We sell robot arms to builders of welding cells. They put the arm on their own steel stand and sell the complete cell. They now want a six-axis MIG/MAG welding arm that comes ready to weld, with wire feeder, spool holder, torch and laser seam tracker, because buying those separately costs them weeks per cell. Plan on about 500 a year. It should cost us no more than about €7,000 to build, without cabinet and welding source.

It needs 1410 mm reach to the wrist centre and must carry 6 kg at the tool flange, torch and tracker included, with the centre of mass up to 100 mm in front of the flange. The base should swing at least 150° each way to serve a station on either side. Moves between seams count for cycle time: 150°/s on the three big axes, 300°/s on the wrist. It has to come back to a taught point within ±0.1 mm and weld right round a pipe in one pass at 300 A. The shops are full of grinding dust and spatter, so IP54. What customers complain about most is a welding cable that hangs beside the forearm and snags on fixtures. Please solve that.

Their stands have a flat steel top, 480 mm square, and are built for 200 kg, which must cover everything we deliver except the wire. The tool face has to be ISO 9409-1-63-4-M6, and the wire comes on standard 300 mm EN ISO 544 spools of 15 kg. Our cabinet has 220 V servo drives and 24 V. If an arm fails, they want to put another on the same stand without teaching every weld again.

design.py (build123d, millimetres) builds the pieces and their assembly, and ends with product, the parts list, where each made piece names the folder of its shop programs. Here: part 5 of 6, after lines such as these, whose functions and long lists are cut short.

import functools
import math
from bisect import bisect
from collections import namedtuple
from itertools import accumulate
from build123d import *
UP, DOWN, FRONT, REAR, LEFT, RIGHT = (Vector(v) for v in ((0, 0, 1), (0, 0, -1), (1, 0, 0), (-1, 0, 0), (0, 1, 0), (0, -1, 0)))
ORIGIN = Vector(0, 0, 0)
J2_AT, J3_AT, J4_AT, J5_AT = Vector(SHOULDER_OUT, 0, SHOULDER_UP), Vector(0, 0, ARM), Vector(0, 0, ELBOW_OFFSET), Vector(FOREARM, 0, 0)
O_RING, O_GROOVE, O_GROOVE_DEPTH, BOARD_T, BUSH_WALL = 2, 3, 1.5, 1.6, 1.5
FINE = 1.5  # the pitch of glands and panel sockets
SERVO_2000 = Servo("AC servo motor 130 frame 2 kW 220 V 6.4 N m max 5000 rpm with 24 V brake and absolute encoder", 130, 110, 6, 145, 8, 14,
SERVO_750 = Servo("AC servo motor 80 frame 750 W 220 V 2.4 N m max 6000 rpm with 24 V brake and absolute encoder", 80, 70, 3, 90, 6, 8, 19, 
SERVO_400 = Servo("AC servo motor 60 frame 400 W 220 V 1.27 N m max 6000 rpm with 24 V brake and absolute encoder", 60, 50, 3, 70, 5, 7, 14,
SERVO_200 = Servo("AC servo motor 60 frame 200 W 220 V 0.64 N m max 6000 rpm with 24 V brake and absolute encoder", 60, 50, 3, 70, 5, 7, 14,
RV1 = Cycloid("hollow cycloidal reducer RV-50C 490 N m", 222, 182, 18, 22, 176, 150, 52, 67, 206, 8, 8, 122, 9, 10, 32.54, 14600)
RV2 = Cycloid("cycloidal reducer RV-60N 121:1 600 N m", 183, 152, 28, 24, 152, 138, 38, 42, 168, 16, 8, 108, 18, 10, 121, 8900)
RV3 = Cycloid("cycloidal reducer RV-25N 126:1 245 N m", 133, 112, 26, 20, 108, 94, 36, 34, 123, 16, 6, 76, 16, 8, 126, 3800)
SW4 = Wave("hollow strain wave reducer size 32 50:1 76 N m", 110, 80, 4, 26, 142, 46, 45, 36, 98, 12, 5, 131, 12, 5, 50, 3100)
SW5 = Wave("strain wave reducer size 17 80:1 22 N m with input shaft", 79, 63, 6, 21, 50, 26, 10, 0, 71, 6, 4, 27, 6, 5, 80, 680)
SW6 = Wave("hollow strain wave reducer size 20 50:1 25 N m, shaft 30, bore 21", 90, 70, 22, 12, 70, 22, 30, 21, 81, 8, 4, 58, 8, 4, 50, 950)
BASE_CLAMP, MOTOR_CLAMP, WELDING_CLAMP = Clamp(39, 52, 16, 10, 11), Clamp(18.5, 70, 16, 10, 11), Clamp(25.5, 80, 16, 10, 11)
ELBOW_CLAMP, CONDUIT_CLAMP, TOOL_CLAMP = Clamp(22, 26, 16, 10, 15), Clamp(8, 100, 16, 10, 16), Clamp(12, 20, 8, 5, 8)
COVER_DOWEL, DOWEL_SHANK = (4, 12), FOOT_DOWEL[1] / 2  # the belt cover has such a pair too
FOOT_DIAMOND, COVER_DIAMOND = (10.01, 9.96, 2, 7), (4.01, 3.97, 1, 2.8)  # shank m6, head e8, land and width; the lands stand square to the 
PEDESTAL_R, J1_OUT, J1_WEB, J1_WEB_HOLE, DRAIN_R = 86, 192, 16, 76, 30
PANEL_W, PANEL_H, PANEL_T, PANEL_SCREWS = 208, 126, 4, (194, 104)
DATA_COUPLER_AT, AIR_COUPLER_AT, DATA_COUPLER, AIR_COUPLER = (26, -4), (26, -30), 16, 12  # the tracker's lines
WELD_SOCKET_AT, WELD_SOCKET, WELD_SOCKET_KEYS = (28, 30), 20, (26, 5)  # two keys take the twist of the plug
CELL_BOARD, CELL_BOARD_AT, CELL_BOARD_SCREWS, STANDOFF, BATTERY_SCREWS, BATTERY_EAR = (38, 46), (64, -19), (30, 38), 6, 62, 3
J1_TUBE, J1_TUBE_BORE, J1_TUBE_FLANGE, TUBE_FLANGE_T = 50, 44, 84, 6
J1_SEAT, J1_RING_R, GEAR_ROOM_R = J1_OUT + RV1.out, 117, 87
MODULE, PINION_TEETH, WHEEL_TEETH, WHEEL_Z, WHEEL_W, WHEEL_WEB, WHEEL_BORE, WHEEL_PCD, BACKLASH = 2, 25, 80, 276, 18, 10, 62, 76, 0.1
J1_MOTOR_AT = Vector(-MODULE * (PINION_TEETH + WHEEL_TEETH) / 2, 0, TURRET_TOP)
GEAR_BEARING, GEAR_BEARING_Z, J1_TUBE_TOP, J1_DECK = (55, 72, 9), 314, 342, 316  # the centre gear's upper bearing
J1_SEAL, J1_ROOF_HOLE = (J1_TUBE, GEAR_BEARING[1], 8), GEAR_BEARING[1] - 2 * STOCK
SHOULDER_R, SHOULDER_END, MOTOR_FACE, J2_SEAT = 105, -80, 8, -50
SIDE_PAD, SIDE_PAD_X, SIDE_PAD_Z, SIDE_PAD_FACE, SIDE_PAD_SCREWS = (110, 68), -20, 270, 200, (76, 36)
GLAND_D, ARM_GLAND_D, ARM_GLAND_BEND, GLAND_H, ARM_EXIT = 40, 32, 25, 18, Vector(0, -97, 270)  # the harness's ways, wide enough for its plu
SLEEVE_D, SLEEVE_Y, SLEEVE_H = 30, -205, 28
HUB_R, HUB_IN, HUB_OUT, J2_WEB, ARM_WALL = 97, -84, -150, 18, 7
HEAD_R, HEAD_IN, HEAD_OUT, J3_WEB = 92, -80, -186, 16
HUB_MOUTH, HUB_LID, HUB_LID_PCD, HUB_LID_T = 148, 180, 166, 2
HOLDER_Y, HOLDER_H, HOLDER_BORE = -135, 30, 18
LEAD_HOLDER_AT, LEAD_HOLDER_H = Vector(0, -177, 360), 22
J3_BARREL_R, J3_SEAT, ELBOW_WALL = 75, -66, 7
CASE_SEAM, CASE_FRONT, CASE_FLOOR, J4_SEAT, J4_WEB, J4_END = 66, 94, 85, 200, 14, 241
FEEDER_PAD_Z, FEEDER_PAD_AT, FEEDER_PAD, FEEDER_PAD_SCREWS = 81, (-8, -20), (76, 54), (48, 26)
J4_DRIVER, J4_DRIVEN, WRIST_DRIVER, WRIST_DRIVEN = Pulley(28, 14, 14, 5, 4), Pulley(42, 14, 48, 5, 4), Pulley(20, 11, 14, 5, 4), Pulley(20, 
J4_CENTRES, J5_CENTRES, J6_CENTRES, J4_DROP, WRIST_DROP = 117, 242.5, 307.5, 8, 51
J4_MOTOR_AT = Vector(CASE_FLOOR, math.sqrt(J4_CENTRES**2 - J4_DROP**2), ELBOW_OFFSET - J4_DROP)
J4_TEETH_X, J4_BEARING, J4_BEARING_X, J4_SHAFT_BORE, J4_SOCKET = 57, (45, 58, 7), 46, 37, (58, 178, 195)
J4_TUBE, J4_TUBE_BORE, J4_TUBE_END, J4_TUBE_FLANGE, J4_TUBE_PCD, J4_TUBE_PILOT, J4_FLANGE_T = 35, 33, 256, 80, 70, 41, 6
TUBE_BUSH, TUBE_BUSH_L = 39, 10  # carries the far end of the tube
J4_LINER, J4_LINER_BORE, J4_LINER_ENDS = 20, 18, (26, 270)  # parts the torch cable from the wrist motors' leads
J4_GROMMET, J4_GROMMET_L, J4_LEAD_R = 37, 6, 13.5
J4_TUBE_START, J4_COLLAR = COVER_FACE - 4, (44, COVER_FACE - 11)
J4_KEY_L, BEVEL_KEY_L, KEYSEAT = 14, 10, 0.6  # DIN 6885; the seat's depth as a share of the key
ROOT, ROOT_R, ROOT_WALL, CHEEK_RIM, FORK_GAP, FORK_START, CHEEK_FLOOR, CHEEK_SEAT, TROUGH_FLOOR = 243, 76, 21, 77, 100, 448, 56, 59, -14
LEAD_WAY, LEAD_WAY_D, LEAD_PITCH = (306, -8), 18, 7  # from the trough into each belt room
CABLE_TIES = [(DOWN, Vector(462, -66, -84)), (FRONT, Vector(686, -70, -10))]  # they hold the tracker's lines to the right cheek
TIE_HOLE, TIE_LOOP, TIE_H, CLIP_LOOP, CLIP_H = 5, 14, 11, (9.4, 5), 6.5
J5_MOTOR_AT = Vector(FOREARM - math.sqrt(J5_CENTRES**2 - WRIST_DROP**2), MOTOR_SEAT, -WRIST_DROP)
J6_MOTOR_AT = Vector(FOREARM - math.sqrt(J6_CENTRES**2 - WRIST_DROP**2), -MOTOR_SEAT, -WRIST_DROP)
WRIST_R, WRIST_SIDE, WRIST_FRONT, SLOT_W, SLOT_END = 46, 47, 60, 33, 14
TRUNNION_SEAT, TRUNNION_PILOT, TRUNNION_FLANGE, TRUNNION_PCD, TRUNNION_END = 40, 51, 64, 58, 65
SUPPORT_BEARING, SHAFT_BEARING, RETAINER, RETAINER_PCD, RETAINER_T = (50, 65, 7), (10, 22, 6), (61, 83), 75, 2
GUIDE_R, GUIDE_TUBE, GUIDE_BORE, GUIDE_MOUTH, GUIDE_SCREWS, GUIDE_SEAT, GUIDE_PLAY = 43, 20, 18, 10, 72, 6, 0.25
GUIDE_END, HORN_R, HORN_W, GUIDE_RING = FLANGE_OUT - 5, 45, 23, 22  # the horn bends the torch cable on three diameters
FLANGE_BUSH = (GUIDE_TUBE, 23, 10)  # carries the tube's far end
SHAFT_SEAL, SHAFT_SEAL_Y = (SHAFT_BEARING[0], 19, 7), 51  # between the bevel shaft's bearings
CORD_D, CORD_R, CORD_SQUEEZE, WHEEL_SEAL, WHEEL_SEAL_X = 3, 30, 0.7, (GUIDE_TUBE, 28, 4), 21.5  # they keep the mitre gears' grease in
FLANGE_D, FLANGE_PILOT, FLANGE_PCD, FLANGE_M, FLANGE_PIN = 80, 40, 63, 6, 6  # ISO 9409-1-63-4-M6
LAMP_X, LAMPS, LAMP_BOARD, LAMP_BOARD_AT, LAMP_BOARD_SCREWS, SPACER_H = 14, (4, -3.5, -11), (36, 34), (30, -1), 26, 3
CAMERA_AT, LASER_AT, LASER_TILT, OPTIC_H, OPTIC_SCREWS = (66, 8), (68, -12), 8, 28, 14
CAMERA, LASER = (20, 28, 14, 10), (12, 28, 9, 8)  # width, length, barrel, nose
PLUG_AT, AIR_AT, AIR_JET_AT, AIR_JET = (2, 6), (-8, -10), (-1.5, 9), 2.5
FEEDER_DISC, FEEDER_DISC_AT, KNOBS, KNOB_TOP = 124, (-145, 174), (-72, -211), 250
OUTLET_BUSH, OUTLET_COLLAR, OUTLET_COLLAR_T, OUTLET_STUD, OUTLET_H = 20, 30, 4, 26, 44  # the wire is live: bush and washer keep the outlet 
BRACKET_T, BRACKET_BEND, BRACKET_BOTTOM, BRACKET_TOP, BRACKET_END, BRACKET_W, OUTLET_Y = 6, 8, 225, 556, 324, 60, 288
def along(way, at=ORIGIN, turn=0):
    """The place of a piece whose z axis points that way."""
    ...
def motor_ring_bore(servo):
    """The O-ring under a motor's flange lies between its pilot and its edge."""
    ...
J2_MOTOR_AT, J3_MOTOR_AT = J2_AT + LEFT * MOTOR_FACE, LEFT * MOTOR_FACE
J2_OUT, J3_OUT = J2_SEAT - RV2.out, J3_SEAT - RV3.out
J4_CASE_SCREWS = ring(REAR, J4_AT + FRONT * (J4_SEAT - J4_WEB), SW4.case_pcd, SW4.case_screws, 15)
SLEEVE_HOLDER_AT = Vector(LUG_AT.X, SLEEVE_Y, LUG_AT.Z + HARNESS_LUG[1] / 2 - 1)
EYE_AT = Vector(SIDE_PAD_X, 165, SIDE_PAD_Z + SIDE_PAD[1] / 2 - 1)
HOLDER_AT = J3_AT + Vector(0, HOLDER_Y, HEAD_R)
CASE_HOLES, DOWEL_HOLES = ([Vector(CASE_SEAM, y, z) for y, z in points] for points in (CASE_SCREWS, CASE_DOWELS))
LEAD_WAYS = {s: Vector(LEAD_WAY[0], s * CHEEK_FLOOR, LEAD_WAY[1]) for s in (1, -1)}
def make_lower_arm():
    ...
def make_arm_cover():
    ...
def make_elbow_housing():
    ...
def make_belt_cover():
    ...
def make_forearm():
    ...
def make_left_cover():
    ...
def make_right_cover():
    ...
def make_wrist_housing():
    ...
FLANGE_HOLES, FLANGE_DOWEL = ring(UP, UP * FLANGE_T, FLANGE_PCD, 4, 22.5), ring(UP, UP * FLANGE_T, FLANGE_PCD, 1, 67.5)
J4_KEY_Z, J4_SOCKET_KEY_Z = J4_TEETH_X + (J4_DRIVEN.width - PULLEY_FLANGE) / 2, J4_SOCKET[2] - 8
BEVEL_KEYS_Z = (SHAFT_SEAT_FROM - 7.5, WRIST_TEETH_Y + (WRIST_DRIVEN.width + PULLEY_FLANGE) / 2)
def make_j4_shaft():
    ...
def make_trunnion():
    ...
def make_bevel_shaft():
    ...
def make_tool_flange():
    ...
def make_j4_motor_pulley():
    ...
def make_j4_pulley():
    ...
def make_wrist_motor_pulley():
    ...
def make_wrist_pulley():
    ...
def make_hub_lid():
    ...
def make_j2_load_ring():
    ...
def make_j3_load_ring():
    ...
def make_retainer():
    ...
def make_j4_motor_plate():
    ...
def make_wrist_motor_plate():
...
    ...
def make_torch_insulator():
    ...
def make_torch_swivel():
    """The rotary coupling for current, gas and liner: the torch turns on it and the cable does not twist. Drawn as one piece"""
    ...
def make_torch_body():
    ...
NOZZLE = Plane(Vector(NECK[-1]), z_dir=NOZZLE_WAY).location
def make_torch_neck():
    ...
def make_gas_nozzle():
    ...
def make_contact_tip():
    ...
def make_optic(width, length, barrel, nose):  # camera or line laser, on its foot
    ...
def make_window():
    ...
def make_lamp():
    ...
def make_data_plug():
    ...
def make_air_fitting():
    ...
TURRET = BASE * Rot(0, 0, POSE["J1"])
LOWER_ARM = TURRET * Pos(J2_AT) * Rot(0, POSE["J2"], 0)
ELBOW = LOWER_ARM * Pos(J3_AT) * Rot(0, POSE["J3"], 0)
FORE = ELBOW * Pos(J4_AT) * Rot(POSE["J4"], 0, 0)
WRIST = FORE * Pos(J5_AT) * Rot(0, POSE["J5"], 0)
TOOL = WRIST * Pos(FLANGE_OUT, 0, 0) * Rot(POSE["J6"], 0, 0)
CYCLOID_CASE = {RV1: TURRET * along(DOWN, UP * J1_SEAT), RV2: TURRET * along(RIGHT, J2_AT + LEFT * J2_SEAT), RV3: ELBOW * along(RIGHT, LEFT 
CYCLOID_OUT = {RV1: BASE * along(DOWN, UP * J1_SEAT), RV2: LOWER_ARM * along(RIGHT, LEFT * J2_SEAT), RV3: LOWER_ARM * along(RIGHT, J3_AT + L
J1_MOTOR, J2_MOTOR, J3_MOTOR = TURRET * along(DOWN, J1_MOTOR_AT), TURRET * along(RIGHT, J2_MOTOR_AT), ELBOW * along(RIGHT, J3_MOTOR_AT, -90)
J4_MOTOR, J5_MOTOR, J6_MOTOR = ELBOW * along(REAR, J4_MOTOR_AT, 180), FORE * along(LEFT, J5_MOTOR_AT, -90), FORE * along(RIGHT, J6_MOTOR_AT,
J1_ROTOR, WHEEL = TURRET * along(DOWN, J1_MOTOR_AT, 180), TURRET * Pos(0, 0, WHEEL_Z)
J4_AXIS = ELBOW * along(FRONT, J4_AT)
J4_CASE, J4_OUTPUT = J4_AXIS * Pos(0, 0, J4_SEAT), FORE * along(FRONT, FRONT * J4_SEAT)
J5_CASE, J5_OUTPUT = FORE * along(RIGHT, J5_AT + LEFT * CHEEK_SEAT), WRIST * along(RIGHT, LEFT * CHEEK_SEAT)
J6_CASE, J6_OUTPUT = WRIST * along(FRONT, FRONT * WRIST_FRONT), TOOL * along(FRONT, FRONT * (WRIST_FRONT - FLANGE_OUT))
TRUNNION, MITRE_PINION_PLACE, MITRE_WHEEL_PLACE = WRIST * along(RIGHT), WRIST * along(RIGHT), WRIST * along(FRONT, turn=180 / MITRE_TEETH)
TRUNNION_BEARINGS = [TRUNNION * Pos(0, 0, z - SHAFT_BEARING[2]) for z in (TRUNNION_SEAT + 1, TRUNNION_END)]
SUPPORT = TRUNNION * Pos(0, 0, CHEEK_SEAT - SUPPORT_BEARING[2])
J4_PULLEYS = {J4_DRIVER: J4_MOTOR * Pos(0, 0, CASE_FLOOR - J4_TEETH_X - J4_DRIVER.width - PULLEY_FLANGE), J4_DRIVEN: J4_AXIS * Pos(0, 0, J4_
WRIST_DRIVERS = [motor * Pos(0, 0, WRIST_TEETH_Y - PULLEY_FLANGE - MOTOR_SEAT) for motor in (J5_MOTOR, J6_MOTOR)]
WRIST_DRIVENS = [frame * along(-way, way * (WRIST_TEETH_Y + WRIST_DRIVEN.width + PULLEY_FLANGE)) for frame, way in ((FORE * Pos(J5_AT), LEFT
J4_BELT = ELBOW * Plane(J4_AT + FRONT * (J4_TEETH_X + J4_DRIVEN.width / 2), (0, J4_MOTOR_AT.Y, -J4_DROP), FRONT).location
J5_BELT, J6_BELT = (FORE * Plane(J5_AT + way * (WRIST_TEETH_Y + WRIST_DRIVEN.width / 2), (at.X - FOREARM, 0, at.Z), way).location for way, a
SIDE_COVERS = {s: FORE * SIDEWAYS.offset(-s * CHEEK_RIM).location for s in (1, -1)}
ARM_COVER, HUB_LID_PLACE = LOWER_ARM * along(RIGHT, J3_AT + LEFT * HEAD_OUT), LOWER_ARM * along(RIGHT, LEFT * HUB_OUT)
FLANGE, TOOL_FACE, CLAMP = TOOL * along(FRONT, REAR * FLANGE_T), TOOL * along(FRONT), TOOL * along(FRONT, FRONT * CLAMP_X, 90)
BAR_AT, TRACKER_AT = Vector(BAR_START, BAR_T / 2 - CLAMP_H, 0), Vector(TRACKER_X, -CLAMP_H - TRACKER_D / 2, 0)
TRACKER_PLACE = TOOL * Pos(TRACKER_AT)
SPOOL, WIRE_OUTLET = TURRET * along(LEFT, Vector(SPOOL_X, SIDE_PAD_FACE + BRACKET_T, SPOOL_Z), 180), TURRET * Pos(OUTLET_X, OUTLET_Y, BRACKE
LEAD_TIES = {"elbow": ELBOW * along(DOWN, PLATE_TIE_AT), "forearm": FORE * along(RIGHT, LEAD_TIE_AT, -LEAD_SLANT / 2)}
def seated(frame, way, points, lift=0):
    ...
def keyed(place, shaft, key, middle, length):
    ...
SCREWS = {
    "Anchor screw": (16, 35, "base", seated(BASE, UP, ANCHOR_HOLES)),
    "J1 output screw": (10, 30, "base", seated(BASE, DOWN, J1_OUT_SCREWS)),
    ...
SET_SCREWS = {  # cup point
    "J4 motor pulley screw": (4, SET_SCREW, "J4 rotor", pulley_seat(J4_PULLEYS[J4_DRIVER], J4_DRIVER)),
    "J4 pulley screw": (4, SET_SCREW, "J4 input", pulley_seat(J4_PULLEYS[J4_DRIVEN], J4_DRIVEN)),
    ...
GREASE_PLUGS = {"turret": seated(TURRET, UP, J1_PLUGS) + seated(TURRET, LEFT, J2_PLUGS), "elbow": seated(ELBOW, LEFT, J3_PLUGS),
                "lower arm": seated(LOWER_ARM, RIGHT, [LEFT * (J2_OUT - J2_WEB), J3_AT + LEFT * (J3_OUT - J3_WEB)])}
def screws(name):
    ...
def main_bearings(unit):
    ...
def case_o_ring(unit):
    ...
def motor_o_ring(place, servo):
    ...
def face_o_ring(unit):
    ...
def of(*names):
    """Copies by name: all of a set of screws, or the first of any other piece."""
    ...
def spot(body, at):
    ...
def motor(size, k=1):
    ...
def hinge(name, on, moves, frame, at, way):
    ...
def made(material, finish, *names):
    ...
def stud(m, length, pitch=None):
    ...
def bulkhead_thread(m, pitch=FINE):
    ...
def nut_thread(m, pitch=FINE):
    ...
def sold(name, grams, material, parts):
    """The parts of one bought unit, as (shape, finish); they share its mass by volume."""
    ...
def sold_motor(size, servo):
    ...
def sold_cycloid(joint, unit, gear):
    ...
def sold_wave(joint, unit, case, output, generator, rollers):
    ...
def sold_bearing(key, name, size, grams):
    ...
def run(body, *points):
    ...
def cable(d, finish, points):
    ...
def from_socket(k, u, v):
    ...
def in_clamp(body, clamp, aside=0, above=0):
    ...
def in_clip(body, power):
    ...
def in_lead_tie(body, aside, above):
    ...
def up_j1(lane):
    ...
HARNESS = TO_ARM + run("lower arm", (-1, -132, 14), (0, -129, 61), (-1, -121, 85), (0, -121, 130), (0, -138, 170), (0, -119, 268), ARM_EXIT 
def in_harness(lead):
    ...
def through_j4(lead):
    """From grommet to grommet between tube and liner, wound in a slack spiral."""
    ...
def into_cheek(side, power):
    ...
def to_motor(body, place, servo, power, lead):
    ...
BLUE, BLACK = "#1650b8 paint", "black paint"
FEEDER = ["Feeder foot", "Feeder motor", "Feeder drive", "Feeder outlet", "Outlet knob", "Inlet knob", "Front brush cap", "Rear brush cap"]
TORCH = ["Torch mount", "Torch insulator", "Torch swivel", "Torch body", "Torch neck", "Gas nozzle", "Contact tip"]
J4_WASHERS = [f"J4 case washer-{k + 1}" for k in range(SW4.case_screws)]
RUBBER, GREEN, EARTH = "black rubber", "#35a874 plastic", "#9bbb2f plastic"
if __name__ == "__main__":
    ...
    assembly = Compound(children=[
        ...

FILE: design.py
        *[place * make_encoder(SERVO_2000) for place in (J1_MOTOR, J2_MOTOR)],  # Main motor encoder
        *[place * make_rotor(SERVO_2000) for place in (J1_ROTOR, J2_MOTOR)],  # Main motor rotor
        *[motor_o_ring(place, SERVO_2000) for place in (J1_MOTOR, J2_MOTOR)],  # Main motor O-ring
        CYCLOID_CASE[RV2] * make_cycloid_case(RV2),  # J2 reducer case-1
        CYCLOID_OUT[RV2] * make_cycloid_output(RV2),  # J2 reducer output-1
        J2_MOTOR * make_input_gear(RV2, SERVO_2000, J2_GEAR_END),  # J2 input gear-1
        *main_bearings(RV2),  # J2 main bearing
        case_o_ring(RV2),  # J2 case O-ring-1
        face_o_ring(RV2),  # J2 face O-ring-1
        *[place * make_set_screw(10, 10) for places in GREASE_PLUGS.values() for place in places],  # Grease plug
        TURRET * Pos(EYE_AT) * make_eye_bolt(),  # Eye bolt-1
        TURRET * along(UP, SLEEVE_HOLDER_AT, 90) * make_holder(SLEEVE_D, SLEEVE_H),  # Sleeve holder-1
        HUB_LID_PLACE * Pos(0, 0, HUB_LID_T) * make_gland(),  # Gland-1
        TURRET * along(LEFT, LEFT * SIDE_PAD_FACE, 180) * make_spool_bracket(),  # Spool bracket-1
        SPOOL * make_spool_hub(),  # Spool hub-1
        SPOOL * make_spool_cover(),  # Spool cover-1
        SPOOL * along(DOWN, DOWN * BRACKET_T) * make_nut(12, 18, 10.8),  # Hub nut-1
        WIRE_OUTLET * make_wire_outlet(),  # Wire outlet-1
        WIRE_OUTLET * make_outlet_bush(),  # Outlet bush-1
        WIRE_OUTLET * along(DOWN, DOWN * (BRACKET_T + OUTLET_COLLAR_T)) * make_sleeve(OUTLET_BUSH + 0.2, OUTLET_COLLAR, OUTLET_COLLAR_T),  # Outlet insulator-1
        WIRE_OUTLET * along(DOWN, DOWN * (BRACKET_T + 2 * OUTLET_COLLAR_T)) * make_nut(16, 24, 8),  # Outlet nut-1
        LOWER_ARM * make_lower_arm(),  # Lower arm-1
        HUB_LID_PLACE * make_hub_lid(),  # Hub lid-1
        HUB_LID_PLACE * along(DOWN) * make_nut(GLAND_D, GLAND_D + 7, 5),  # Gland nut-1
        ARM_COVER * make_arm_cover(),  # Arm cover-1
        LOWER_ARM * along(UP, HOLDER_AT, 90) * make_holder(HOLDER_BORE, HOLDER_H),  # Cable holder-1
        LOWER_ARM * along(RIGHT, LEAD_HOLDER_AT) * make_holder(HOLDER_BORE, LEAD_HOLDER_H),  # Lead holder-1
        LOWER_ARM * along(RIGHT, LEFT * (J2_OUT - J2_WEB)) * make_j2_load_ring(),  # J2 load ring-1
        LOWER_ARM * along(RIGHT, J3_AT + LEFT * (J3_OUT - J3_WEB)) * make_j3_load_ring(),  # J3 load ring-1
        CYCLOID_CASE[RV3] * make_cycloid_case(RV3),  # J3 reducer case-1
        CYCLOID_OUT[RV3] * make_cycloid_output(RV3),  # J3 reducer output-1
        J3_MOTOR * make_input_gear(RV3, SERVO_750, J3_GEAR_END),  # J3 input gear-1
        *main_bearings(RV3),  # J3 main bearing
        case_o_ring(RV3),  # J3 case O-ring-1
        face_o_ring(RV3),  # J3 face O-ring-1
        ELBOW * make_elbow_housing(),  # Elbow housing-1
        J3_MOTOR * make_stator(SERVO_750),  # Elbow motor stator-1
        J3_MOTOR * make_brake(SERVO_750),  # Elbow motor brake-1
        J3_MOTOR * make_encoder(SERVO_750),  # Elbow motor encoder-1
        J3_MOTOR * make_rotor(SERVO_750),  # Elbow motor rotor-1
        motor_o_ring(J3_MOTOR, SERVO_750),  # Elbow motor O-ring-1
        J4_MOTOR * make_stator(SERVO_400),  # Roll motor stator-1
        J4_MOTOR * make_brake(SERVO_400),  # Roll motor brake-1
        J4_MOTOR * make_encoder(SERVO_400),  # Roll motor encoder-1
        J4_MOTOR * make_rotor(SERVO_400),  # Roll motor rotor-1
        J4_MOTOR * Rot(0, 0, 90) * make_j4_motor_plate(),  # J4 motor plate-1
        J4_PULLEYS[J4_DRIVER] * make_j4_motor_pulley(),  # J4 motor pulley-1
        J4_PULLEYS[J4_DRIVEN] * make_j4_pulley(),  # J4 pulley-1
        J4_BELT * make_belt(J4_CENTRES, J4_DRIVEN, J4_DRIVER),  # J4 belt-1
        J4_AXIS * make_j4_shaft(),  # J4 shaft-1
        keyed(J4_AXIS, J4_DRIVEN.bore, J4_DRIVEN.key, J4_KEY_Z, J4_KEY_L),  # J4 key-1
        *[place * make_sleeve(5.3, 10, 1) for place in seated(ELBOW, REAR, J4_CASE_SCREWS)],  # J4 case washer
        J4_AXIS * Pos(0, 0, J4_BEARING_X) * make_inner_ring(J4_BEARING),  # J4 bearing inner ring-1
        J4_AXIS * Pos(0, 0, J4_BEARING_X) * make_outer_ring(J4_BEARING),  # J4 bearing outer ring-1
        J4_CASE * make_j4_case(),  # J4 reducer case-1
        J4_OUTPUT * make_j4_output(),  # J4 reducer output-1
        J4_CASE * make_j4_generator(),  # J4 wave generator-1
        J4_CASE * Pos(0, 0, SW4_RING[2]) * make_roller_ring(SW4_RING),  # J4 roller ring-1
        ELBOW * make_belt_cover(),  # Belt cover-1
        ELBOW * along(REAR, DOWEL_HOLES[0] + FRONT * (COVER_DOWEL[1] / 2)) * make_dowel(*COVER_DOWEL),  # Cover dowel-1
        ELBOW * Plane(DOWEL_HOLES[1] + FRONT * (COVER_DOWEL[1] / 2), DOWEL_HOLES[0] - DOWEL_HOLES[1], REAR).location * make_diamond_pin(*COVER_DOWEL, *COVER_DIAMOND),  # Cover diamond pin-1
        J4_AXIS * make_j4_tube(),  # J4 tube-1
        J4_AXIS * make_j4_tube_flange(),  # J4 tube flange-1
        J4_AXIS * make_j4_liner(),  # J4 liner-1
        J4_AXIS * Pos(0, 0, J4_COLLAR[1]) * make_j4_grommet(-0.4),  # J4 grommet-1
        FORE * along(FRONT, FRONT * (ROOT + ROOT_WALL - J4_GROMMET_L)) * make_j4_grommet(0.3),  # Forearm grommet-1
        J4_OUTPUT * Pos(0, 0, SW4.out) * make_sleeve(J4_TUBE + 0.15, TUBE_BUSH + 0.04, TUBE_BUSH_L),  # Tube bush-1
        ELBOW * Pos(0, 0, FEEDER_PAD_Z) * make_feeder_plate(),  # Feeder plate-1
        ELBOW * make_feeder_foot(),  # Feeder foot-1
        ELBOW * make_feeder_motor(),  # Feeder motor-1
        ELBOW * make_feeder_drive(),  # Feeder drive-1
        ELBOW * make_feeder_outlet(),  # Feeder outlet-1
        ELBOW * Pos(LUG_SEAT) * make_welding_lug(),  # Welding lug-1
        ELBOW * Pos(KNOBS[0], -3, KNOB_FOOT) * make_feeder_knob(),  # Outlet knob-1
        ELBOW * Pos(KNOBS[1], -3, KNOB_FOOT) * make_feeder_knob(),  # Inlet knob-1
        ELBOW * along(LEFT, BRUSH_CAPS[0]) * make_brush_cap(),  # Front brush cap-1
        ELBOW * along(LEFT, BRUSH_CAPS[1]) * make_brush_cap(),  # Rear brush cap-1
        FORE * make_forearm(),  # Forearm-1
        SIDE_COVERS[1] * make_left_cover(),  # Left cover-1
        SIDE_COVERS[-1] * make_right_cover(),  # Right cover-1
        *[FORE * along(RIGHT * s, at) * make_lead_grommet() for s, at in LEAD_WAYS.items()],  # Lead grommet
        *[FORE * along(way, at) * make_cable_tie() for way, at in CABLE_TIES],  # Cable tie
        LEAD_TIES["elbow"] * Rot(0, 0, 90) * make_cable_tie(),  # Cable tie-3
        LEAD_TIES["forearm"] * Rot(0, 0, 90) * make_cable_tie(),  # Cable tie-4
        *[place * make_stator(SERVO_200) for place in (J5_MOTOR, J6_MOTOR)],  # Wrist motor stator
        *[place * make_brake(SERVO_200) for place in (J5_MOTOR, J6_MOTOR)],  # Wrist motor brake
        *[place * make_encoder(SERVO_200) for place in (J5_MOTOR, J6_MOTOR)],  # Wrist motor encoder
        *[place * make_rotor(SERVO_200) for place in (J5_MOTOR, J6_MOTOR)],  # Wrist motor rotor
        *[place * Rot(0, 0, 90) * make_wrist_motor_plate() for place in (J5_MOTOR, J6_MOTOR)],  # Wrist motor plate
        *[place * make_wrist_motor_pulley() for place in WRIST_DRIVERS],  # Wrist motor pulley
        *[place * make_wrist_pulley() for place in WRIST_DRIVENS],  # Wrist pulley
        J5_BELT * make_belt(J5_CENTRES, WRIST_DRIVEN, WRIST_DRIVER),  # J5 belt-1
        J6_BELT * make_belt(J6_CENTRES, WRIST_DRIVEN, WRIST_DRIVER),  # J6 belt-1
        J5_CASE * make_j5_case(),  # J5 reducer case-1
        J5_OUTPUT * make_j5_output(),  # J5 reducer output-1
        J5_CASE * make_j5_generator(),  # J5 wave generator-1
        J5_CASE * Pos(0, 0, SW5_RING[2]) * make_roller_ring(SW5_RING),  # J5 roller ring-1
        SUPPORT * make_inner_ring(SUPPORT_BEARING),  # Support bearing inner ring-1
        SUPPORT * make_outer_ring(SUPPORT_BEARING),  # Support bearing outer ring-1
        FORE * along(RIGHT, J5_AT + RIGHT * CHEEK_SEAT) * make_retainer(),  # Retainer-1
        WRIST * make_wrist_housing(),  # Wrist housing-1
        TRUNNION * make_trunnion(),  # Trunnion-1
        TRUNNION * make_bevel_shaft(),  # Bevel shaft-1
        TRUNNION * Pos(0, 0, SHAFT_SEAL_Y) * make_lip_seal(SHAFT_SEAL),  # Shaft seal-1
        *[keyed(TRUNNION, SHAFT_BEARING[0], WRIST_DRIVEN.key, z, BEVEL_KEY_L) for z in BEVEL_KEYS_Z],  # Bevel key
        *[place * make_sleeve(SHAFT_BEARING[0], bearing_split(SHAFT_BEARING), SHAFT_BEARING[2]) for place in TRUNNION_BEARINGS],  # Shaft bearing inner ring
        *[place * make_sleeve(bearing_split(SHAFT_BEARING) + 0.1, *SHAFT_BEARING[1:]) for place in TRUNNION_BEARINGS],  # Shaft bearing outer ring
        MITRE_PINION_PLACE * make_mitre_gear(*MITRE_PINION),  # Mitre pinion-1
        MITRE_WHEEL_PLACE * make_mitre_gear(*MITRE_WHEEL),  # Mitre wheel-1
        MITRE_WHEEL_PLACE * Pos(0, 0, WHEEL_SEAL_X) * make_lip_seal(WHEEL_SEAL),  # Wheel seal-1
        J6_CASE * make_j6_case(),  # J6 reducer case-1
        J6_OUTPUT * make_j6_output(),  # J6 reducer output-1
        MITRE_WHEEL_PLACE * Pos(0, 0, WRIST_FRONT) * make_j6_generator(),  # J6 wave generator-1
        J6_CASE * Pos(0, 0, SW6_RING[2]) * make_roller_ring(SW6_RING),  # J6 roller ring-1
        J6_CASE * make_wrist_cap(),  # Wrist cap-1
        WRIST * make_wrist_guide(),  # Wrist guide-1
        WRIST * make_guide_cord(),  # Guide cord-1
        WRIST * along(FRONT) * make_wrist_tube(),  # Wrist tube-1
        WRIST * along(FRONT) * make_tube_seat(),  # Tube seat-1
        WRIST * along(FRONT, FRONT * (GUIDE_MOUTH - O_GROOVE_DEPTH / 2)) * make_o_ring(GUIDE_RING),  # Guide O-ring-1
        FLANGE * Pos(0, 0, 1) * make_sleeve(FLANGE_BUSH[0] + 0.1, FLANGE_BUSH[1] + 0.06, FLANGE_BUSH[2]),  # Flange bush-1
        FLANGE * make_tool_flange(),  # Tool flange-1
        FLANGE * Pos(FLANGE_DOWEL[0] + DOWN * FLANGE_PIN) * make_dowel(FLANGE_PIN, 2 * FLANGE_PIN),  # Torch dowel-1
        TOOL_FACE * make_torch_mount(),  # Torch mount-1
        TOOL_FACE * make_torch_insulator(),  # Torch insulator-1

        TOOL_FACE * make_torch_swivel(),  # Torch swivel-1
        TOOL_FACE * make_torch_body(),  # Torch body-1
        TOOL * make_torch_neck(),  # Torch neck-1
        TOOL * NOZZLE * make_gas_nozzle(),  # Gas nozzle-1
        TOOL * NOZZLE * make_contact_tip(),  # Contact tip-1
        CLAMP * make_tracker_clamp(),  # Tracker clamp-1
        CLAMP * Rot(0, 0, 180) * make_clamp_cap(),  # Clamp cap-1
        TOOL * Pos(BAR_AT) * make_tracker_bar(),  # Tracker bar-1
        TRACKER_PLACE * make_tracker_case(),  # Tracker case-1
        TRACKER_PLACE * Pos(0, 0, TRACKER_RIM) * make_tracker_lid(),  # Tracker lid-1
        TRACKER_PLACE * along(FRONT, FRONT * TRACKER_L, 90) * make_arc_shield(),  # Arc shield-1
        TRACKER_PLACE * along(FRONT, KNIFE_AT) * make_air_knife(),  # Air knife-1
        TRACKER_PLACE * along(FRONT, WINDOW_AT) * make_window(),  # Window-1
        TRACKER_PLACE * Pos(*CAMERA_AT, TRACKER_FLOOR) * make_optic(*CAMERA),  # Camera-1
        TRACKER_PLACE * along(UP, Vector(*LASER_AT, TRACKER_FLOOR), LASER_TILT) * make_optic(*LASER),  # Line laser-1
        TRACKER_PLACE * Pos(*LAMP_BOARD_AT, TRACKER_FLOOR + SPACER_H) * make_tracker_board(),  # Tracker board-1
        *[place * make_sleeve(3.2, 6, SPACER_H) for place in seated(TRACKER_PLACE, UP, LAMP_BOARD_HOLES)],  # Board spacer
        TRACKER_PLACE * along(RIGHT, LAMP_HOLES[0]) * make_lamp(),  # Green lamp-1
        *[place * make_lamp() for place in seated(TRACKER_PLACE, RIGHT, LAMP_HOLES[1:])],  # Red lamp
        TRACKER_PLACE * along(REAR, Vector(0, *PLUG_AT)) * make_data_plug(),  # Data plug-1
        TRACKER_PLACE * along(REAR, Vector(0, *AIR_AT)) * make_air_fitting(),  # Air fitting-1
        *screws("Anchor screw"),  # Anchor screw
        *screws("J1 output screw"),  # J1 output screw
        *screws("J1 buffer screw"),  # J1 buffer screw
        *screws("J2 buffer screw"),  # J2 buffer screw
        *screws("J3 stop screw"),  # J3 stop screw
        *screws("Arm earth screw"),  # Arm earth screw
        *screws("Panel screw"),  # Panel screw
        *screws("Socket screw"),  # Socket screw
        *screws("Battery screw"),  # Battery screw
        *screws("Earth screw"),  # Earth screw
        *screws("Battery board screw"),  # Battery board screw
        *screws("J1 case screw"),  # J1 case screw
        *screws("J1 wheel screw"),  # J1 wheel screw
        *screws("J1 pinion screw"),  # J1 pinion screw
        *screws("J1 motor screw"),  # J1 motor screw
        *screws("J2 case screw"),  # J2 case screw
        *screws("J2 motor screw"),  # J2 motor screw
        *screws("J2 gear screw"),  # J2 gear screw
        *screws("Bracket screw"),  # Bracket screw
        *screws("J2 output screw"),  # J2 output screw
        *screws("Hub lid screw"),  # Hub lid screw
        *screws("J3 output screw"),  # J3 output screw
        *screws("Arm cover screw"),  # Arm cover screw
        *screws("J3 case screw"),  # J3 case screw
        *screws("J3 motor screw"),  # J3 motor screw
        *screws("J3 gear screw"),  # J3 gear screw
        *screws("J4 case screw"),  # J4 case screw
        *screws("J4 motor screw"),  # J4 motor screw
        *screws("J4 plate screw"),  # J4 plate screw
        *screws("Belt cover screw"),  # Belt cover screw
        *screws("J4 tube screw"),  # J4 tube screw
        *screws("Feeder plate screw"),  # Feeder plate screw
        *screws("Feeder screw"),  # Feeder screw
        *screws("Lug screw"),  # Lug screw
        *screws("J4 output screw"),  # J4 output screw
        *screws("J5 motor screw"),  # J5 motor screw
        *screws("J6 motor screw"),  # J6 motor screw
        *screws("Wrist plate screw"),  # Wrist plate screw
        *screws("J5 case screw"),  # J5 case screw
        *screws("Retainer screw"),  # Retainer screw
        *screws("Side cover screw"),  # Side cover screw
        *screws("J5 output screw"),  # J5 output screw
        *screws("Trunnion screw"),  # Trunnion screw
        *screws("J6 case screw"),  # J6 case screw
        *screws("Wrist cap screw"),  # Wrist cap screw
        *screws("Guide screw"),  # Guide screw
        *screws("Flange screw"),  # Flange screw
        *screws("Torch screw"),  # Torch screw
        *screws("Clamp screw"),  # Clamp screw
        *screws("Bar screw"),  # Bar screw
        *screws("Tracker screw"),  # Tracker screw
        *screws("Tracker lid screw"),  # Tracker lid screw
        *screws("Tracker board screw"),  # Tracker board screw
        *screws("Optic screw"),  # Optic screw
        *screws("Shield screw"),  # Shield screw
        *screws("Air knife screw"),  # Air knife screw
        *screws("J4 motor pulley screw"),  # J4 motor pulley screw
        *screws("J4 pulley screw"),  # J4 pulley screw
        *screws("J4 shaft screw"),  # J4 shaft screw
        *screws("J5 motor pulley screw"),  # J5 motor pulley screw
        *screws("J6 motor pulley screw"),  # J6 motor pulley screw
        *screws("J5 pulley screw"),  # J5 pulley screw
        *screws("J6 pulley screw"),  # J6 pulley screw
        *screws("Mitre pinion screw"),  # Mitre pinion screw
        *screws("Mitre wheel screw"),  # Mitre wheel screw
        *screws("Belt cover plug"),  # Belt cover plug
        *screws("Wrist grease plug"),  # Wrist grease plug
    ])

    bodies = {
        "base": of("Stand plate", "Base"),
        "turret": of("Turret", "J1 reducer case", "J1 main bearing-1", "J1 main bearing-2", "J1 case O-ring", "Lip seal", *motor("Main")[:3], *motor("Main", 2)[:3], "J2 reducer case", "J2 main bearing-1", "J2 main bearing-2",
                     "J2 case O-ring", "Main motor O-ring-1", "Main motor O-ring-2", "Left cable clamp", "Right cable clamp",
                     "Grease plug-1", "Grease plug-2", "Grease plug-3", "Grease plug-4", "Eye bolt", "Sleeve holder", "Gear bearing outer ring", "Spool bracket", "Spool hub", "Spool cover",
                     "Hub nut", "Wire outlet", "Outlet bush", "Outlet insulator", "Outlet nut"),
        "J1 input": of("J1 input gear", "J1 wheel", "Gear bearing inner ring"),
        "J1 rotor": of("Main motor rotor-1", "J1 pinion", "Pinion washer"),
        "J2 rotor": of("Main motor rotor-2", "J2 input gear"),
        "lower arm": of("Lower arm", "J2 reducer output", "J2 face O-ring", "J3 reducer output", "J3 face O-ring", "Hub lid", "Gland", "Gland nut", "Arm cover", "Cable holder", "Grease plug-7", "Grease plug-8",
                        "Earth washer-2", "Earth lug-2", "Arm gland", "Buffer pad-3", "Buffer pad-4", "Lead holder", "J2 load ring", "J3 load ring"),
        "elbow": of("Elbow housing", "J3 reducer case", "J3 main bearing-1", "J3 main bearing-2", "J3 case O-ring", *motor("Elbow")[:3], *motor("Roll")[:3], "Elbow motor O-ring", "Stop spacer", "Buffer",
                    "Grease plug-5", "Grease plug-6", "J4 motor plate", "J4 belt", "J4 liner", "Elbow cable clamp", "Conduit clamp", "Conduit clamp nut", "Cable tie-3", "Lead clip-2", "Welding lug",
                    "J4 bearing outer ring", "J4 reducer case", "J4 roller ring", "Belt cover", "Cover dowel", "Cover diamond pin", "J4 tube", "J4 tube flange", "J4 grommet", "Feeder plate", *FEEDER, *J4_WASHERS),
        "J3 rotor": of("Elbow motor rotor", "J3 input gear"),
        "J4 rotor": of("Roll motor rotor", "J4 motor pulley"),
        "J4 input": of("J4 shaft", "J4 key", "J4 pulley", "J4 wave generator", "J4 bearing inner ring"),
        "forearm": of("Forearm", "J4 reducer output", "Left cover", "Right cover", *motor("Wrist")[:3], *motor("Wrist", 2)[:3], "Wrist motor plate-1", "Wrist motor plate-2", "J5 belt", "J6 belt", "J5 reducer case",
                      "J5 roller ring", "Support bearing outer ring", "Retainer", "Tube bush", "Lead grommet-1", "Lead grommet-2", "Cable tie-1", "Cable tie-2", "Cable tie-4", "Lead clip-1", "Forearm grommet"),
        "J5 rotor": of("Wrist motor rotor-1", "Wrist motor pulley-1"),
        "J5 input": of("J5 wave generator", "Wrist pulley-1"),
        "J6 rotor": of("Wrist motor rotor-2", "Wrist motor pulley-2"),
        "wrist": of("Wrist housing", "J5 reducer output", "Trunnion", "Support bearing inner ring", "Shaft bearing outer ring-1", "Shaft bearing outer ring-2", "J6 reducer case", "J6 roller ring", "Wrist cap", "Wrist guide",
                    "Guide cord", "Guide O-ring", "Wrist tube", "Tube seat", "Shaft seal"),
        "J6 bevel shaft": of("Bevel shaft", "Bevel key-1", "Bevel key-2", "Wrist pulley-2", "Mitre pinion", "Shaft bearing inner ring-1", "Shaft bearing inner ring-2"),
        "J6 input": of("J6 wave generator", "Mitre wheel", "Wheel seal"),
        "tool": of("Tool flange", "J6 reducer output", "Torch dowel", *TORCH, "Tracker clamp", "Clamp cap", "Tracker bar", "Tracker case", "Tracker lid", "Arc shield", "Air knife", "Window", "Camera", "Line laser", "Tracker board",
                   "Board spacer-1", "Board spacer-2", "Green lamp", "Red lamp-1", "Red lamp-2", "Data plug", "Air fitting", "Flange bush", "Tool cable clamp"),
    }
    for name, (_, _, body_name, _) in {**SCREWS, **SET_SCREWS}.items():
        bodies[body_name] += of(name)

    product = {
        "name": "Six-axis arc welding robot with laser seam tracker",
        "yearly": 500,
        "pieces": {
            **made("ductile iron", BLUE, "Base", "Turret"),
            **made("aluminium A356", BLUE, "Lower arm", "Arm cover", "Elbow housing", "Belt cover", "Forearm", "Left cover", "Right cover", "Wrist housing"),
            **made("mild steel S235", BLACK, "Stand plate", "Feeder plate", "Spool bracket"),
            **made("steel DC01", BLUE, "Hub lid"),
            **made("mild steel S235", "zinc steel", "Connector plate", "Retainer", "J4 motor plate", "Wrist motor plate"),
            **made("case-hardening steel 16MnCr5", "steel", "J1 pinion", "J1 wheel"),
            **made("alloy steel 42CrMo4", "nickel", "Tool flange"),
            **made("steel C45", "steel", "J1 tube", "Trunnion", "Bevel shaft", "Tube seat"),
            **made("steel C45", "blackened steel", "J2 load ring", "J3 load ring"),
            **made("aluminium 7075-T6", "aluminium", "J4 shaft"),
            **made("aluminium 6061-T6", "aluminium", "J4 motor pulley", "J4 pulley", "Wrist motor pulley", "Wrist pulley", "J4 tube", "J4 tube flange", "Tracker clamp", "Clamp cap", "Tracker bar", "Air knife"),
            **made("aluminium 6061-T6", BLACK, "Wrist cap"),
            **made("aluminium 6061-T6", "#141c66 paint", "Tracker case", "Tracker lid"),
            **made("stainless steel 304", "stainless steel", "Arc shield", "J4 liner"),
            **made("stainless steel 420", "stainless steel", "Wrist tube"),
            **made("PA12", "black plastic", "Wrist guide"),
            **made("FR4", "green", "Battery board", "Tracker board"),
            **sold_motor("Main", SERVO_2000), **sold_motor("Elbow", SERVO_750), **sold_motor("Roll", SERVO_400), **sold_motor("Wrist", SERVO_200),
            **sold_cycloid("J1", RV1, make_centre_gear()),
            **sold_cycloid("J2", RV2, make_input_gear(RV2, SERVO_2000, J2_GEAR_END)),
            **sold_cycloid("J3", RV3, make_input_gear(RV3, SERVO_750, J3_GEAR_END)),
            **sold_wave("J4", SW4, make_j4_case(), make_j4_output(), make_j4_generator(), SW4_RING),
            **sold_wave("J5", SW5, make_j5_case(), make_j5_output(), make_j5_generator(), SW5_RING),
            **sold_wave("J6", SW6, make_j6_case(), make_j6_output(), make_j6_generator(), SW6_RING),
            **sold_bearing("J4 bearing", "ball bearing 6809-2RS 45 x 58 x 7", J4_BEARING, 40),
            **sold_bearing("Gear bearing", "ball bearing 6811 55 x 72 x 9", GEAR_BEARING, 83),
            **sold_bearing("Support bearing", "ball bearing 6810-2RS 50 x 65 x 7", SUPPORT_BEARING, 52),
            "Shaft bearing inner ring": {"bought": "BEARING 6900-2RS"}, "Shaft bearing outer ring": {"bought": "BEARING 6900-2RS"},  # two plain rings, without their balls
            **sold("ground spiral mitre gear m1.5 z32, left hand, bore 10 with keyway", 60, "steel", {"Mitre pinion": (make_mitre_gear(*MITRE_PINION), "steel")}),
            **sold("ground spiral mitre gear m1.5 z32, right hand, bore 30 with keyway", 95, "steel", {"Mitre wheel": (make_mitre_gear(*MITRE_WHEEL), "steel")}),
            "J4 belt": {"bought": "toothed belt HTD 410-5M-12", "finish": "black rubber", "material": "rubber CR", "grams": 18},
            "J5 belt": {"bought": "toothed belt HTD 585-5M-9", "finish": "black rubber", "material": "rubber CR", "grams": 19},
            "J6 belt": {"bought": "toothed belt HTD 715-5M-9", "finish": "black rubber", "material": "rubber CR", "grams": 23},
            **{name: {"bought": "rotary shaft seal {} x {} x {}".format(*size), "finish": "black rubber", "material": "rubber NBR", "grams": grams} for name, size, grams in (("Lip seal", J1_SEAL, 24), ("Wheel seal", WHEEL_SEAL, 3), ("Shaft seal", SHAFT_SEAL, 3))},
            "Guide cord": {"bought": "sealing cord 3 mm, vulcanised to a ring 100 across", "finish": "black rubber", "material": "rubber NBR", "grams": 3},
            **{name: {"bought": f"parallel key DIN 6885 A {key} x {key} x {length}", "finish": "steel", "material": "steel", "grams": grams}
               for name, key, length, grams in (("J4 key", J4_DRIVEN.key, J4_KEY_L, 2.5), ("Bevel key", WRIST_DRIVEN.key, BEVEL_KEY_L, 0.7))},
            "Main motor O-ring": {"bought": f"ORING {motor_ring_bore(SERVO_2000)}x{O_RING}", "material": "rubber NBR"},
            "Elbow motor O-ring": {"bought": f"ORING {motor_ring_bore(SERVO_750)}x{O_RING}", "material": "rubber NBR"},
            "Guide O-ring": {"bought": f"ORING {GUIDE_RING}x{O_RING}", "material": "rubber NBR"},
            "Buffer": {"bought": "buffer sleeve 18 x 25 x 25, 90 Shore A", "finish": "black rubber", "material": "rubber NBR", "grams": 8},
            "Buffer pad": {"bought": "polyurethane buffer pad 44 x 32 x 12, 90 Shore A, with two steel-bushed holes", "finish": "black rubber", "material": "TPU", "grams": 22},
            **{name: {"bought": f"rubber-lined cable clamp {clamp.bore:g}, {clamp.height} high, with M{clamp.m} stud", "finish": BLACK, "material": "steel", "grams": grams, "threads": stud(clamp.m, clamp.stud)}
               for name, clamp, grams in (("Base cable clamp", BASE_CLAMP, 95), ("Left cable clamp", MOTOR_CLAMP, 120), ("Right cable clamp", WELDING_CLAMP, 120), ("Elbow cable clamp", ELBOW_CLAMP, 55),
                                          ("Conduit clamp", CONDUIT_CLAMP, 160), ("Tool cable clamp", TOOL_CLAMP, 6))},
            "Lead clip": {"bought": f"flat cable clip with a fir-tree foot for a {TIE_HOLE} hole", "finish": "white plastic", "material": "PA6", "grams": 1},
            "Stop spacer": {"bought": "hardened spacer 12.5 x 18 x 13", "finish": "blackened steel", "material": "steel", "grams": 13},
            "Tube bush": {"bought": "polymer plain bush 35 x 39 x 10", "finish": "dark grey plastic", "material": "acetal (POM)", "grams": 3.5},
            "Flange bush": {"bought": "polymer plain bush 20 x 23 x 10", "finish": "dark grey plastic", "material": "acetal (POM)", "grams": 1.5},
            "Blanking plug": {"bought": "blanking plug M16", "finish": BLACK, "material": "steel", "grams": 70, "threads": stud(16, 8)},
            "Drain port": {"bought": "capped grease port M16 with push-in union for 8 mm tube", "finish": BLACK, "material": "steel", "grams": 80, "threads": stud(16, 8)},
            "Drain union": {"bought": "push-in union M8 for 8 mm tube, with thread sealant", "finish": "nickel", "material": "brass", "grams": 12, "threads": stud(8, TUBE_FLANGE_T)},
            "Grease plug": {"bought": "socket plug M10 x 1.5 with thread sealant", "finish": "blackened steel", "material": "steel", "grams": 5, "threads": stud(10, 10)},
            "Eye bolt": {"bought": "lifting eye bolt DIN 580 M12", "finish": "zinc steel", "material": "steel", "grams": 180, "threads": stud(12, 20)},
            "Gland": {"bought": "split cable gland M40 x 1.5 for leads with plugs", "finish": "black plastic", "material": "PA6", "grams": 28, "threads": stud(GLAND_D, 8, FINE)},
            "Arm gland": {"bought": "split 90 degree swivel gland M32 x 1.5 with strain relief, for leads with plugs", "finish": "black plastic", "material": "PA6", "grams": 30, "threads": stud(ARM_GLAND_D, 8, FINE)},
            "Gland nut": {"bought": "split lock nut M40 x 1.5", "finish": "black plastic", "material": "PA6", "grams": 4, "threads": nut_thread(GLAND_D)},
            "J1 grommet": {"bought": f"slit grommet {J1_TUBE_BORE}", "finish": "black rubber", "material": "rubber NBR", "grams": 3},
            **{name: {"bought": f"slit five-hole grommet {J4_GROMMET}, {fit} on a {J4_LINER} tube", "finish": "black rubber", "material": "rubber NBR", "grams": 5} for name, fit in (("J4 grommet", "tight"), ("Forearm grommet", "free"))},
            "Earth lug": {"bought": "crimped ring lug M5 for the earth wire", "finish": "nickel", "material": "copper", "grams": 2},
            "Cable tie": {"bought": f"cable tie with a sealing fir-tree foot for a {TIE_HOLE} hole", "finish": "white plastic", "material": "PA6", "grams": 1},
            "Lead grommet": {"bought": f"slit two-hole sealing grommet {LEAD_WAY_D}", "finish": "black rubber", "material": "rubber NBR", "grams": 2},
            **{name: {"bought": f"hinged conduit holder {d}, {height} high, with M8 stud", "finish": "black plastic", "material": "PA6", "grams": grams, "threads": stud(8, 10)}
               for name, d, height, grams in (("Cable holder", HOLDER_BORE, HOLDER_H, 14), ("Lead holder", HOLDER_BORE, LEAD_HOLDER_H, 12), ("Sleeve holder", SLEEVE_D, SLEEVE_H, 16))},
            "Pinion washer": {"bought": "washer DIN 440 M8", "finish": "zinc steel", "material": "steel", "grams": 13},
            "Earth washer": {"bought": "serrated lock washer DIN 6798 M5", "finish": "zinc steel", "material": "spring steel", "grams": 0.3},
            "Earth nut": {"bought": "ISO4032 M5"}, "Standoff": {"bought": f"STANDOFF M3x{PANEL_T + STANDOFF}"},
            "Hub nut": {"bought": "ISO4032 M12"}, "Conduit clamp nut": {"bought": "ISO4032 M10"}, "Outlet nut": {"bought": "ISO4035 M16"},
            "Cover dowel": {"bought": "ISO2338 4x12"}, "Torch dowel": {"bought": "ISO2338 6x12"}, "Foot dowel": {"bought": "ISO2338 10x22"},
            "Foot diamond pin": {"bought": "hardened diamond locating pin 10 x 22, shank m6, head e8", "finish": "steel", "material": "steel", "grams": 11},
            "Cover diamond pin": {"bought": "hardened diamond locating pin 4 x 12, shank m6, head e8", "finish": "steel", "material": "steel", "grams": 1},
            "J4 case washer": {"bought": "ISO7089 M5"},
            "Power socket": {"bought": "heavy-duty modular bulkhead socket size 16B, keyed, 6 x 40 A, 8 x 16 A, 12 x 10 A and earth, 250 V", "finish": "grey paint", "material": "aluminium", "grams": 270},
            "Base socket": {"bought": "heavy-duty bulkhead socket size 10B, keyed, 42 x 10 A and earth, 250 V", "finish": "grey paint", "material": "aluminium", "grams": 190},
            "Welding socket": {"bought": "insulated welding socket 35-50, 400 A, with gas passage and two keys against turning", "finish": "black plastic", "material": "brass", "grams": 110, "threads": bulkhead_thread(WELD_SOCKET)},
            "Data coupler": {"bought": "M12 8-pole bulkhead coupler with cable plug, M16 x 1.5", "finish": "nickel", "material": "brass", "grams": 55, "threads": bulkhead_thread(DATA_COUPLER)},
            "Data coupler nut": {"bought": "lock nut M16 x 1.5", "finish": "nickel", "material": "brass", "grams": 6, "threads": nut_thread(DATA_COUPLER)},
            "Air coupler": {"bought": "push-in bulkhead union for 4 mm tube, M12 x 1", "finish": "nickel", "material": "brass", "grams": 20, "threads": bulkhead_thread(AIR_COUPLER, 1)},
            "Air coupler nut": {"bought": "lock nut M12 x 1", "finish": "nickel", "material": "brass", "grams": 3, "threads": nut_thread(AIR_COUPLER, 1)},
            "Socket nut": {"bought": "lock nut M20 x 1.5", "finish": "black plastic", "material": "PA6", "grams": 3, "threads": nut_thread(WELD_SOCKET)},
            "Battery box": {"bought": "battery box with lid, lithium cell ER17505 3.6 V and lead", "finish": "black plastic", "material": "ABS", "grams": 42},
            **sold("four-roll MIG feeder unit 24 V 80 W with gas valve", 4000, "aluminium", {
                "Feeder foot": (make_feeder_foot(), "black plastic"), "Feeder motor": (make_feeder_motor(), "aluminium"), "Feeder drive": (make_feeder_drive(), BLACK),
                "Feeder outlet": (make_feeder_outlet(), "brass"), "Outlet knob": (make_feeder_knob(), "black plastic"), "Inlet knob": (make_feeder_knob(), "black plastic"),
                "Front brush cap": (make_brush_cap(), "black plastic"), "Rear brush cap": (make_brush_cap(), "black plastic")}),
            "Spool hub": {"bought": "MIG spool holder unit 300 with brake and cover", "finish": "black plastic", "material": "PC", "grams": 450, "threads": stud(12, 20)},
            "Spool cover": {"bought": "MIG spool holder unit 300 with brake and cover", "finish": "clear", "material": "PC", "grams": 540},
            "Wire outlet": {"bought": "wire conduit coupling M16 with ceramic bell mouth", "finish": BLACK, "material": "aluminium", "grams": 60, "threads": stud(16, OUTLET_STUD)},
            "Outlet bush": {"bought": "insulating shoulder bush for M16, 20 x 9.5, collar 30 x 4", "finish": "white plastic", "material": "PA6-GF30", "grams": 4},
            "Outlet insulator": {"bought": "insulating washer 20 x 30 x 4", "finish": "black plastic", "material": "PA6-GF30", "grams": 2},
            "Welding lug": {"bought": "tinned crimp lug 35 mm2, M8", "finish": "nickel", "material": "copper", "grams": 25},
            **sold("air-cooled robot MIG torch 350 A with rotary cable coupling, insulated body and collision switch", 1400, "brass", {
                "Torch mount": (make_torch_mount(), "aluminium"), "Torch insulator": (make_torch_insulator(), "black plastic"), "Torch swivel": (make_torch_swivel(), "brass"),
                "Torch body": (make_torch_body(), "brass"), "Torch neck": (make_torch_neck(), "stainless steel"), "Gas nozzle": (make_gas_nozzle(), "nickel"), "Contact tip": (make_contact_tip(), "copper")}),
            **sold("CMOS camera module 5 V 1.5 W with lens and 660 nm filter", 40, "aluminium", {"Camera": (make_optic(*CAMERA), BLACK)}),
            **sold("line laser module 660 nm 5 V 0.5 W with driver", 25, "aluminium", {"Line laser": (make_optic(*LASER), BLACK)}),
            "Window": {"bought": "protective glass 36 x 14 x 2", "finish": "clear", "material": "glass", "grams": 2.5},
            "Board spacer": {"bought": "nylon spacer 3.2 x 6 x 3", "finish": "white plastic", "material": "PA6", "grams": 0.1},
            "Green lamp": {"bought": "panel LED 5 mm green 2 V 10 mA with leads", "finish": "#20e060 plastic", "material": "PC", "grams": 0.5},
            "Red lamp": {"bought": "panel LED 5 mm red 2 V 10 mA with leads", "finish": "#ff2020 plastic", "material": "PC", "grams": 0.5},
            "Data plug": {"bought": "M12 8-pole panel socket with cable plug, M16 x 1.5", "finish": "nickel", "material": "brass", "grams": 60, "threads": stud(DATA_COUPLER, 9, FINE)},
            "Air fitting": {"bought": "push-in air fitting M5 for 4 mm tube", "finish": "brass", "material": "brass", "grams": 5, "threads": stud(5, 4)},
            **{name: {"bought": f"ISO4762 M{m}x{length}"} for name, (m, length, _, _) in SCREWS.items()},
            **{name: {"bought": f"ISO4026 M{m}x{length}"} for name, (m, length, _, _) in SET_SCREWS.items()},
        },
        "bodies": bodies,
        "joins": [[*of(a, b), how] for a, b, how in [
            *((f"Standoff-{k}", "Connector plate", "press") for k in (1, 2, 3, 4)),  # self-clinching, drawn without their knurl
            ("Lip seal", "Turret", "press"), ("Tube bush", "Forearm", "press"), ("Buffer", "Stop spacer", "press"), ("Shaft seal", "Trunnion", "press"), ("Flange bush", "Tool flange", "press"),
            ("J1 grommet", "J1 tube", "press"), ("J4 grommet", "J4 tube flange", "press"), ("J4 liner", "J4 grommet", "press"), ("Forearm grommet", "Forearm", "press"), ("Wheel seal", "Mitre wheel", "press"),
            ("Cable tie-3", "Feeder plate", "press"), ("Lead clip-2", "Feeder plate", "press"), ("Cable tie-4", "Forearm", "press"), ("Lead clip-1", "Forearm", "press"),
            *((f"{name}-{k}", "Forearm", "press") for name in ("Lead grommet", "Cable tie") for k in (1, 2)), *((pin, "Stand plate", "press") for pin in ("Foot dowel", "Foot diamond pin")), ("Gear bearing inner ring", "J1 input gear", "press"),
            ("Cover dowel", "Elbow housing", "press"), ("Cover diamond pin", "Elbow housing", "press"), ("Torch dowel", "Tool flange", "press"),
            ("J4 bearing inner ring", "J4 shaft", "press"), ("Support bearing inner ring", "Trunnion", "press"),
            *((f"Shaft bearing outer ring-{k}", "Trunnion", "press") for k in (1, 2)), *((f"Shaft bearing inner ring-{k}", "Bevel shaft", "press") for k in (1, 2)),
            *((lamp, "Tracker case", "glue") for lamp in ("Green lamp", "Red lamp-1", "Red lamp-2")),
            ("J4 tube", "J4 tube flange", "glue"), ("Wrist tube", "Tube seat", "press"), ("Tracker clamp", "Torch body", "clamp")]],
        "joints": [
            hinge("J1", "base", "turret", "base", UP * J1_OUT, UP),
            hinge("J2", "turret", "lower arm", "turret", J2_AT + LEFT * J2_SEAT, LEFT),
            hinge("J3", "lower arm", "elbow", "elbow", LEFT * J3_SEAT, LEFT),
            hinge("J4", "elbow", "forearm", "forearm", FRONT * (J4_SEAT + SW4.flange), FRONT),
            hinge("J5", "forearm", "wrist", "wrist", ORIGIN, LEFT),
            hinge("J6", "wrist", "tool", "wrist", FRONT * WRIST_FRONT, FRONT),
            hinge("J1 input", "turret", "J1 input", "turret", UP * J1_SEAT, UP),
            hinge("J1 rotor", "turret", "J1 rotor", "turret", J1_MOTOR_AT, UP),
            hinge("J2 rotor", "turret", "J2 rotor", "turret", J2_MOTOR_AT, LEFT),
            hinge("J3 rotor", "elbow", "J3 rotor", "elbow", J3_MOTOR_AT, LEFT),
            hinge("J4 input", "elbow", "J4 input", "elbow", J4_AT + FRONT * J4_SEAT, FRONT),
            hinge("J4 rotor", "elbow", "J4 rotor", "elbow", J4_MOTOR_AT, FRONT),
            hinge("J5 input", "forearm", "J5 input", "forearm", J5_AT + LEFT * CHEEK_SEAT, LEFT),
            hinge("J5 rotor", "forearm", "J5 rotor", "forearm", J5_MOTOR_AT, LEFT),
            hinge("J6 input", "wrist", "J6 input", "wrist", FRONT * WRIST_FRONT, FRONT),
            hinge("J6 bevel shaft", "wrist", "J6 bevel shaft", "wrist", RIGHT * TRUNNION_SEAT, LEFT),
            hinge("J6 rotor", "forearm", "J6 rotor", "forearm", J6_MOTOR_AT, LEFT),
        ],
        "couples": [
            {"follows": "J1 input", "drive": "J1", "ratio": -RV1.ratio, "between": of("J1 input gear", "J1 reducer output"), "unit": True},
            {"follows": "J1 rotor", "drive": "J1 input", "ratio": -WHEEL_TEETH / PINION_TEETH, "between": of("J1 pinion", "J1 wheel")},
            {"follows": "J2 rotor", "drive": "J2", "ratio": RV2.ratio, "between": of("J2 input gear", "J2 reducer output"), "unit": True},
            {"follows": "J3 rotor", "drive": "J3", "ratio": -RV3.ratio, "between": of("J3 input gear", "J3 reducer output"), "unit": True},
            {"follows": "J4 input", "drive": "J4", "ratio": -SW4.ratio, "between": of("J4 wave generator", "J4 reducer output"), "unit": True},
            {"follows": "J4 rotor", "drive": "J4 input", "between": of("J4 motor pulley", "J4 pulley"), "belt": "J4 belt-1"},
            {"follows": "J5 input", "drive": "J5", "ratio": -SW5.ratio, "between": of("J5 wave generator", "J5 reducer output"), "unit": True},
            {"follows": "J5 rotor", "drive": "J5 input", "between": of("Wrist motor pulley-1", "Wrist pulley-1"), "belt": "J5 belt-1"},
            {"follows": "J6 input", "drive": "J6", "ratio": -SW6.ratio, "between": of("J6 wave generator", "J6 reducer output"), "unit": True},
            {"follows": "J6 bevel shaft", "drive": "J6 input", "ratio": 1, "between": of("Mitre pinion", "Mitre wheel")},
            {"follows": "J6 rotor", "drive": "J6 bevel shaft", "between": of("Wrist motor pulley-2", "Wrist pulley-2"), "belt": "J6 belt-1"},
        ],
        # No rating is above the reducer's own, or above what the motor gives through its gearing at 75%.
        "drives": [
            {"joint": "J1", "by": of("Main motor stator-1", "Main motor rotor-1"), "rated": 490, "peak": 1225, "speed": 175, "brake": True},
            {"joint": "J2", "by": of("Main motor stator-2", "Main motor rotor-2"), "rated": 580, "peak": 1500, "speed": 175, "brake": True},
            {"joint": "J3", "by": of("Elbow motor stator", "Elbow motor rotor"), "rated": 225, "peak": 612, "speed": 185, "brake": True},
            {"joint": "J4", "by": of("Roll motor stator", "Roll motor rotor"), "rated": 70, "peak": 200, "speed": 330, "brake": True},
            {"joint": "J5", "by": of("Wrist motor stator-1", "Wrist motor rotor-1"), "rated": 22, "peak": 43, "speed": 360, "brake": True},
            {"joint": "J6", "by": of("Wrist motor stator-2", "Wrist motor rotor-2"), "rated": 22, "peak": 56, "speed": 600, "brake": True, "with": "J5"},
        ],
        "tools": [{"on": "Tool flange-1", "at": spot("tool", ORIGIN), "payload_kg": 6}],
        # Supply, all from the cabinet, which fuses each rail, and whose two-channel stop chain opens the drives' contactor and drops the brakes:
        #   220 V servo drives, power socket: J1 and J2 10 A (30 peak) on six 40 A contacts; J3 4.5 A (14) and J4 2.6 A (8) on six of 16 A; J5 and J6 1.6 A (5) on six of 10 A.
        #   24 V 3 A for the six brakes, one relay each, power socket: six 10 A contacts, and two of 16 A for their return.
        #   5 V 0.6 A and the serial lines of the six encoders (24 contacts), and 24 V 4 A for the feeder's motor and gas valve (4): base socket. It is smaller, so the plugs cannot be swapped.
        #   The torch's collision switch is in the stop chain: a pair in the torch cable and in the feeder's cable, base socket (2).
        #   3.6 V for the encoders' memory: battery box, battery board with its fuse, a core in each encoder's lead from behind the base socket.
        #   24 V 0.3 A, Ethernet and the laser's 24 V enable, which comes through the stop chain: data coupler, green cable. The tracker's board, behind a fuse, makes 5 V for camera, laser and lamps.
        #   Earth: the stud of the connector plate, which lies on bare iron; a core to each motor, whose frame earths its link; a wire to the lower arm.
        #   Welding current, 350 A: welding socket, feeder, torch cable, rotary coupling, torch. Gas: a hose in the same sheath, the feeder's valve, its outlet, torch cable.
        "cables": [
            cable(9, RUBBER, from_socket(0, 8, -30) + run("base", (-128, 2, 86)) + up_j1("J1 power") + run("turret", (-6, 24, 379)) + in_clamp("turret", MOTOR_CLAMP, 4.7)
                  + run("turret", (-11, 115, 402), (-44, 141, 420), (-85, 131, 444)) + to_motor("turret", J1_MOTOR, SERVO_2000, True, 12)),  # J1 power and brake
            cable(5, RUBBER, from_socket(1, 12, -20) + up_j1("J1 encoder") + run("turret", (3, 26, 382)) + in_clamp("turret", MOTOR_CLAMP, 0, 6.7)
                  + run("turret", (-28, 119, 426), (-74, 117, 461)) + to_motor("turret", J1_MOTOR, SERVO_2000, False, 20)),  # J1 encoder
            cable(9, RUBBER, from_socket(0, 8, 30) + run("base", (-133, 4, 39), (-131, 6, 41)) + up_j1("J2 power") + run("turret", (10, 27, 377)) + in_clamp("turret", MOTOR_CLAMP, -4.7)
                  + run("turret", (47, 122, 357), (89, 131, 320), (143, 132, 323)) + to_motor("turret", J2_MOTOR, SERVO_2000, True, 12)),  # J2 power and brake
            cable(5, RUBBER, from_socket(1, 12, 8) + up_j1("J2 encoder") + run("turret", (3, 29, 373)) + in_clamp("turret", MOTOR_CLAMP, 0, -6.7)
                  + run("turret", (54, 136, 350), (135, 159, 335)) + to_motor("turret", J2_MOTOR, SERVO_2000, False, 25)),  # J2 encoder
            cable(6, RUBBER, from_socket(0, 0, -6) + HARNESS + run("elbow", (-122, 10, 34), (-122, 48, 37), (-108, 88, 19)) + to_motor("elbow", J3_MOTOR, SERVO_750, True, 12)),  # J3 power and brake

            cable(4, RUBBER, from_socket(1, -4, -20) + in_harness("J3 encoder") + run("elbow", (-129, 26, 36), (-123, 70, 33), (-101, 111, 16)) + to_motor("elbow", J3_MOTOR, SERVO_750, False, 25)),  # J3 encoder
            cable(5, RUBBER, from_socket(0, -8, -14) + in_harness("J4 power") + run("elbow", (-103, 17, 41), (-92, 47, 60)) + in_clip("elbow", True)
                  + run("elbow", (30, 85, 72), (110, 110, 70), (173, 116, 83)) + to_motor("elbow", J4_MOTOR, SERVO_400, True, 14)),  # J4 power and brake
            cable(4, RUBBER, from_socket(1, -12, -12) + in_harness("J4 encoder") + run("elbow", (-117, 8, 47), (-102, 46, 67)) + in_clip("elbow", False)
                  + run("elbow", (27, 94, 70), (110, 116, 65), (192, 117, 83)) + to_motor("elbow", J4_MOTOR, SERVO_400, False, 14)),  # J4 encoder
            cable(5, RUBBER, from_socket(0, -8, 0) + in_harness("J5 power") + run("elbow", (-98, 6, 43)) + in_lead_tie("elbow", 2.6, -2.6) + run("elbow", (-5, 43, 83), (1, 18, 124)) + through_j4("J5 power")
                  + run("forearm", (312, -40, -9)) + into_cheek(-1, True) + run("forearm", (319, -69, -10)) + in_lead_tie("forearm", 2.4, 3.4) + in_clip("forearm", True)
                  + run("forearm", (380, -64, -32), (387, -62, -37)) + to_motor("forearm", J5_MOTOR, SERVO_200, True, 1)),  # J5 power and brake
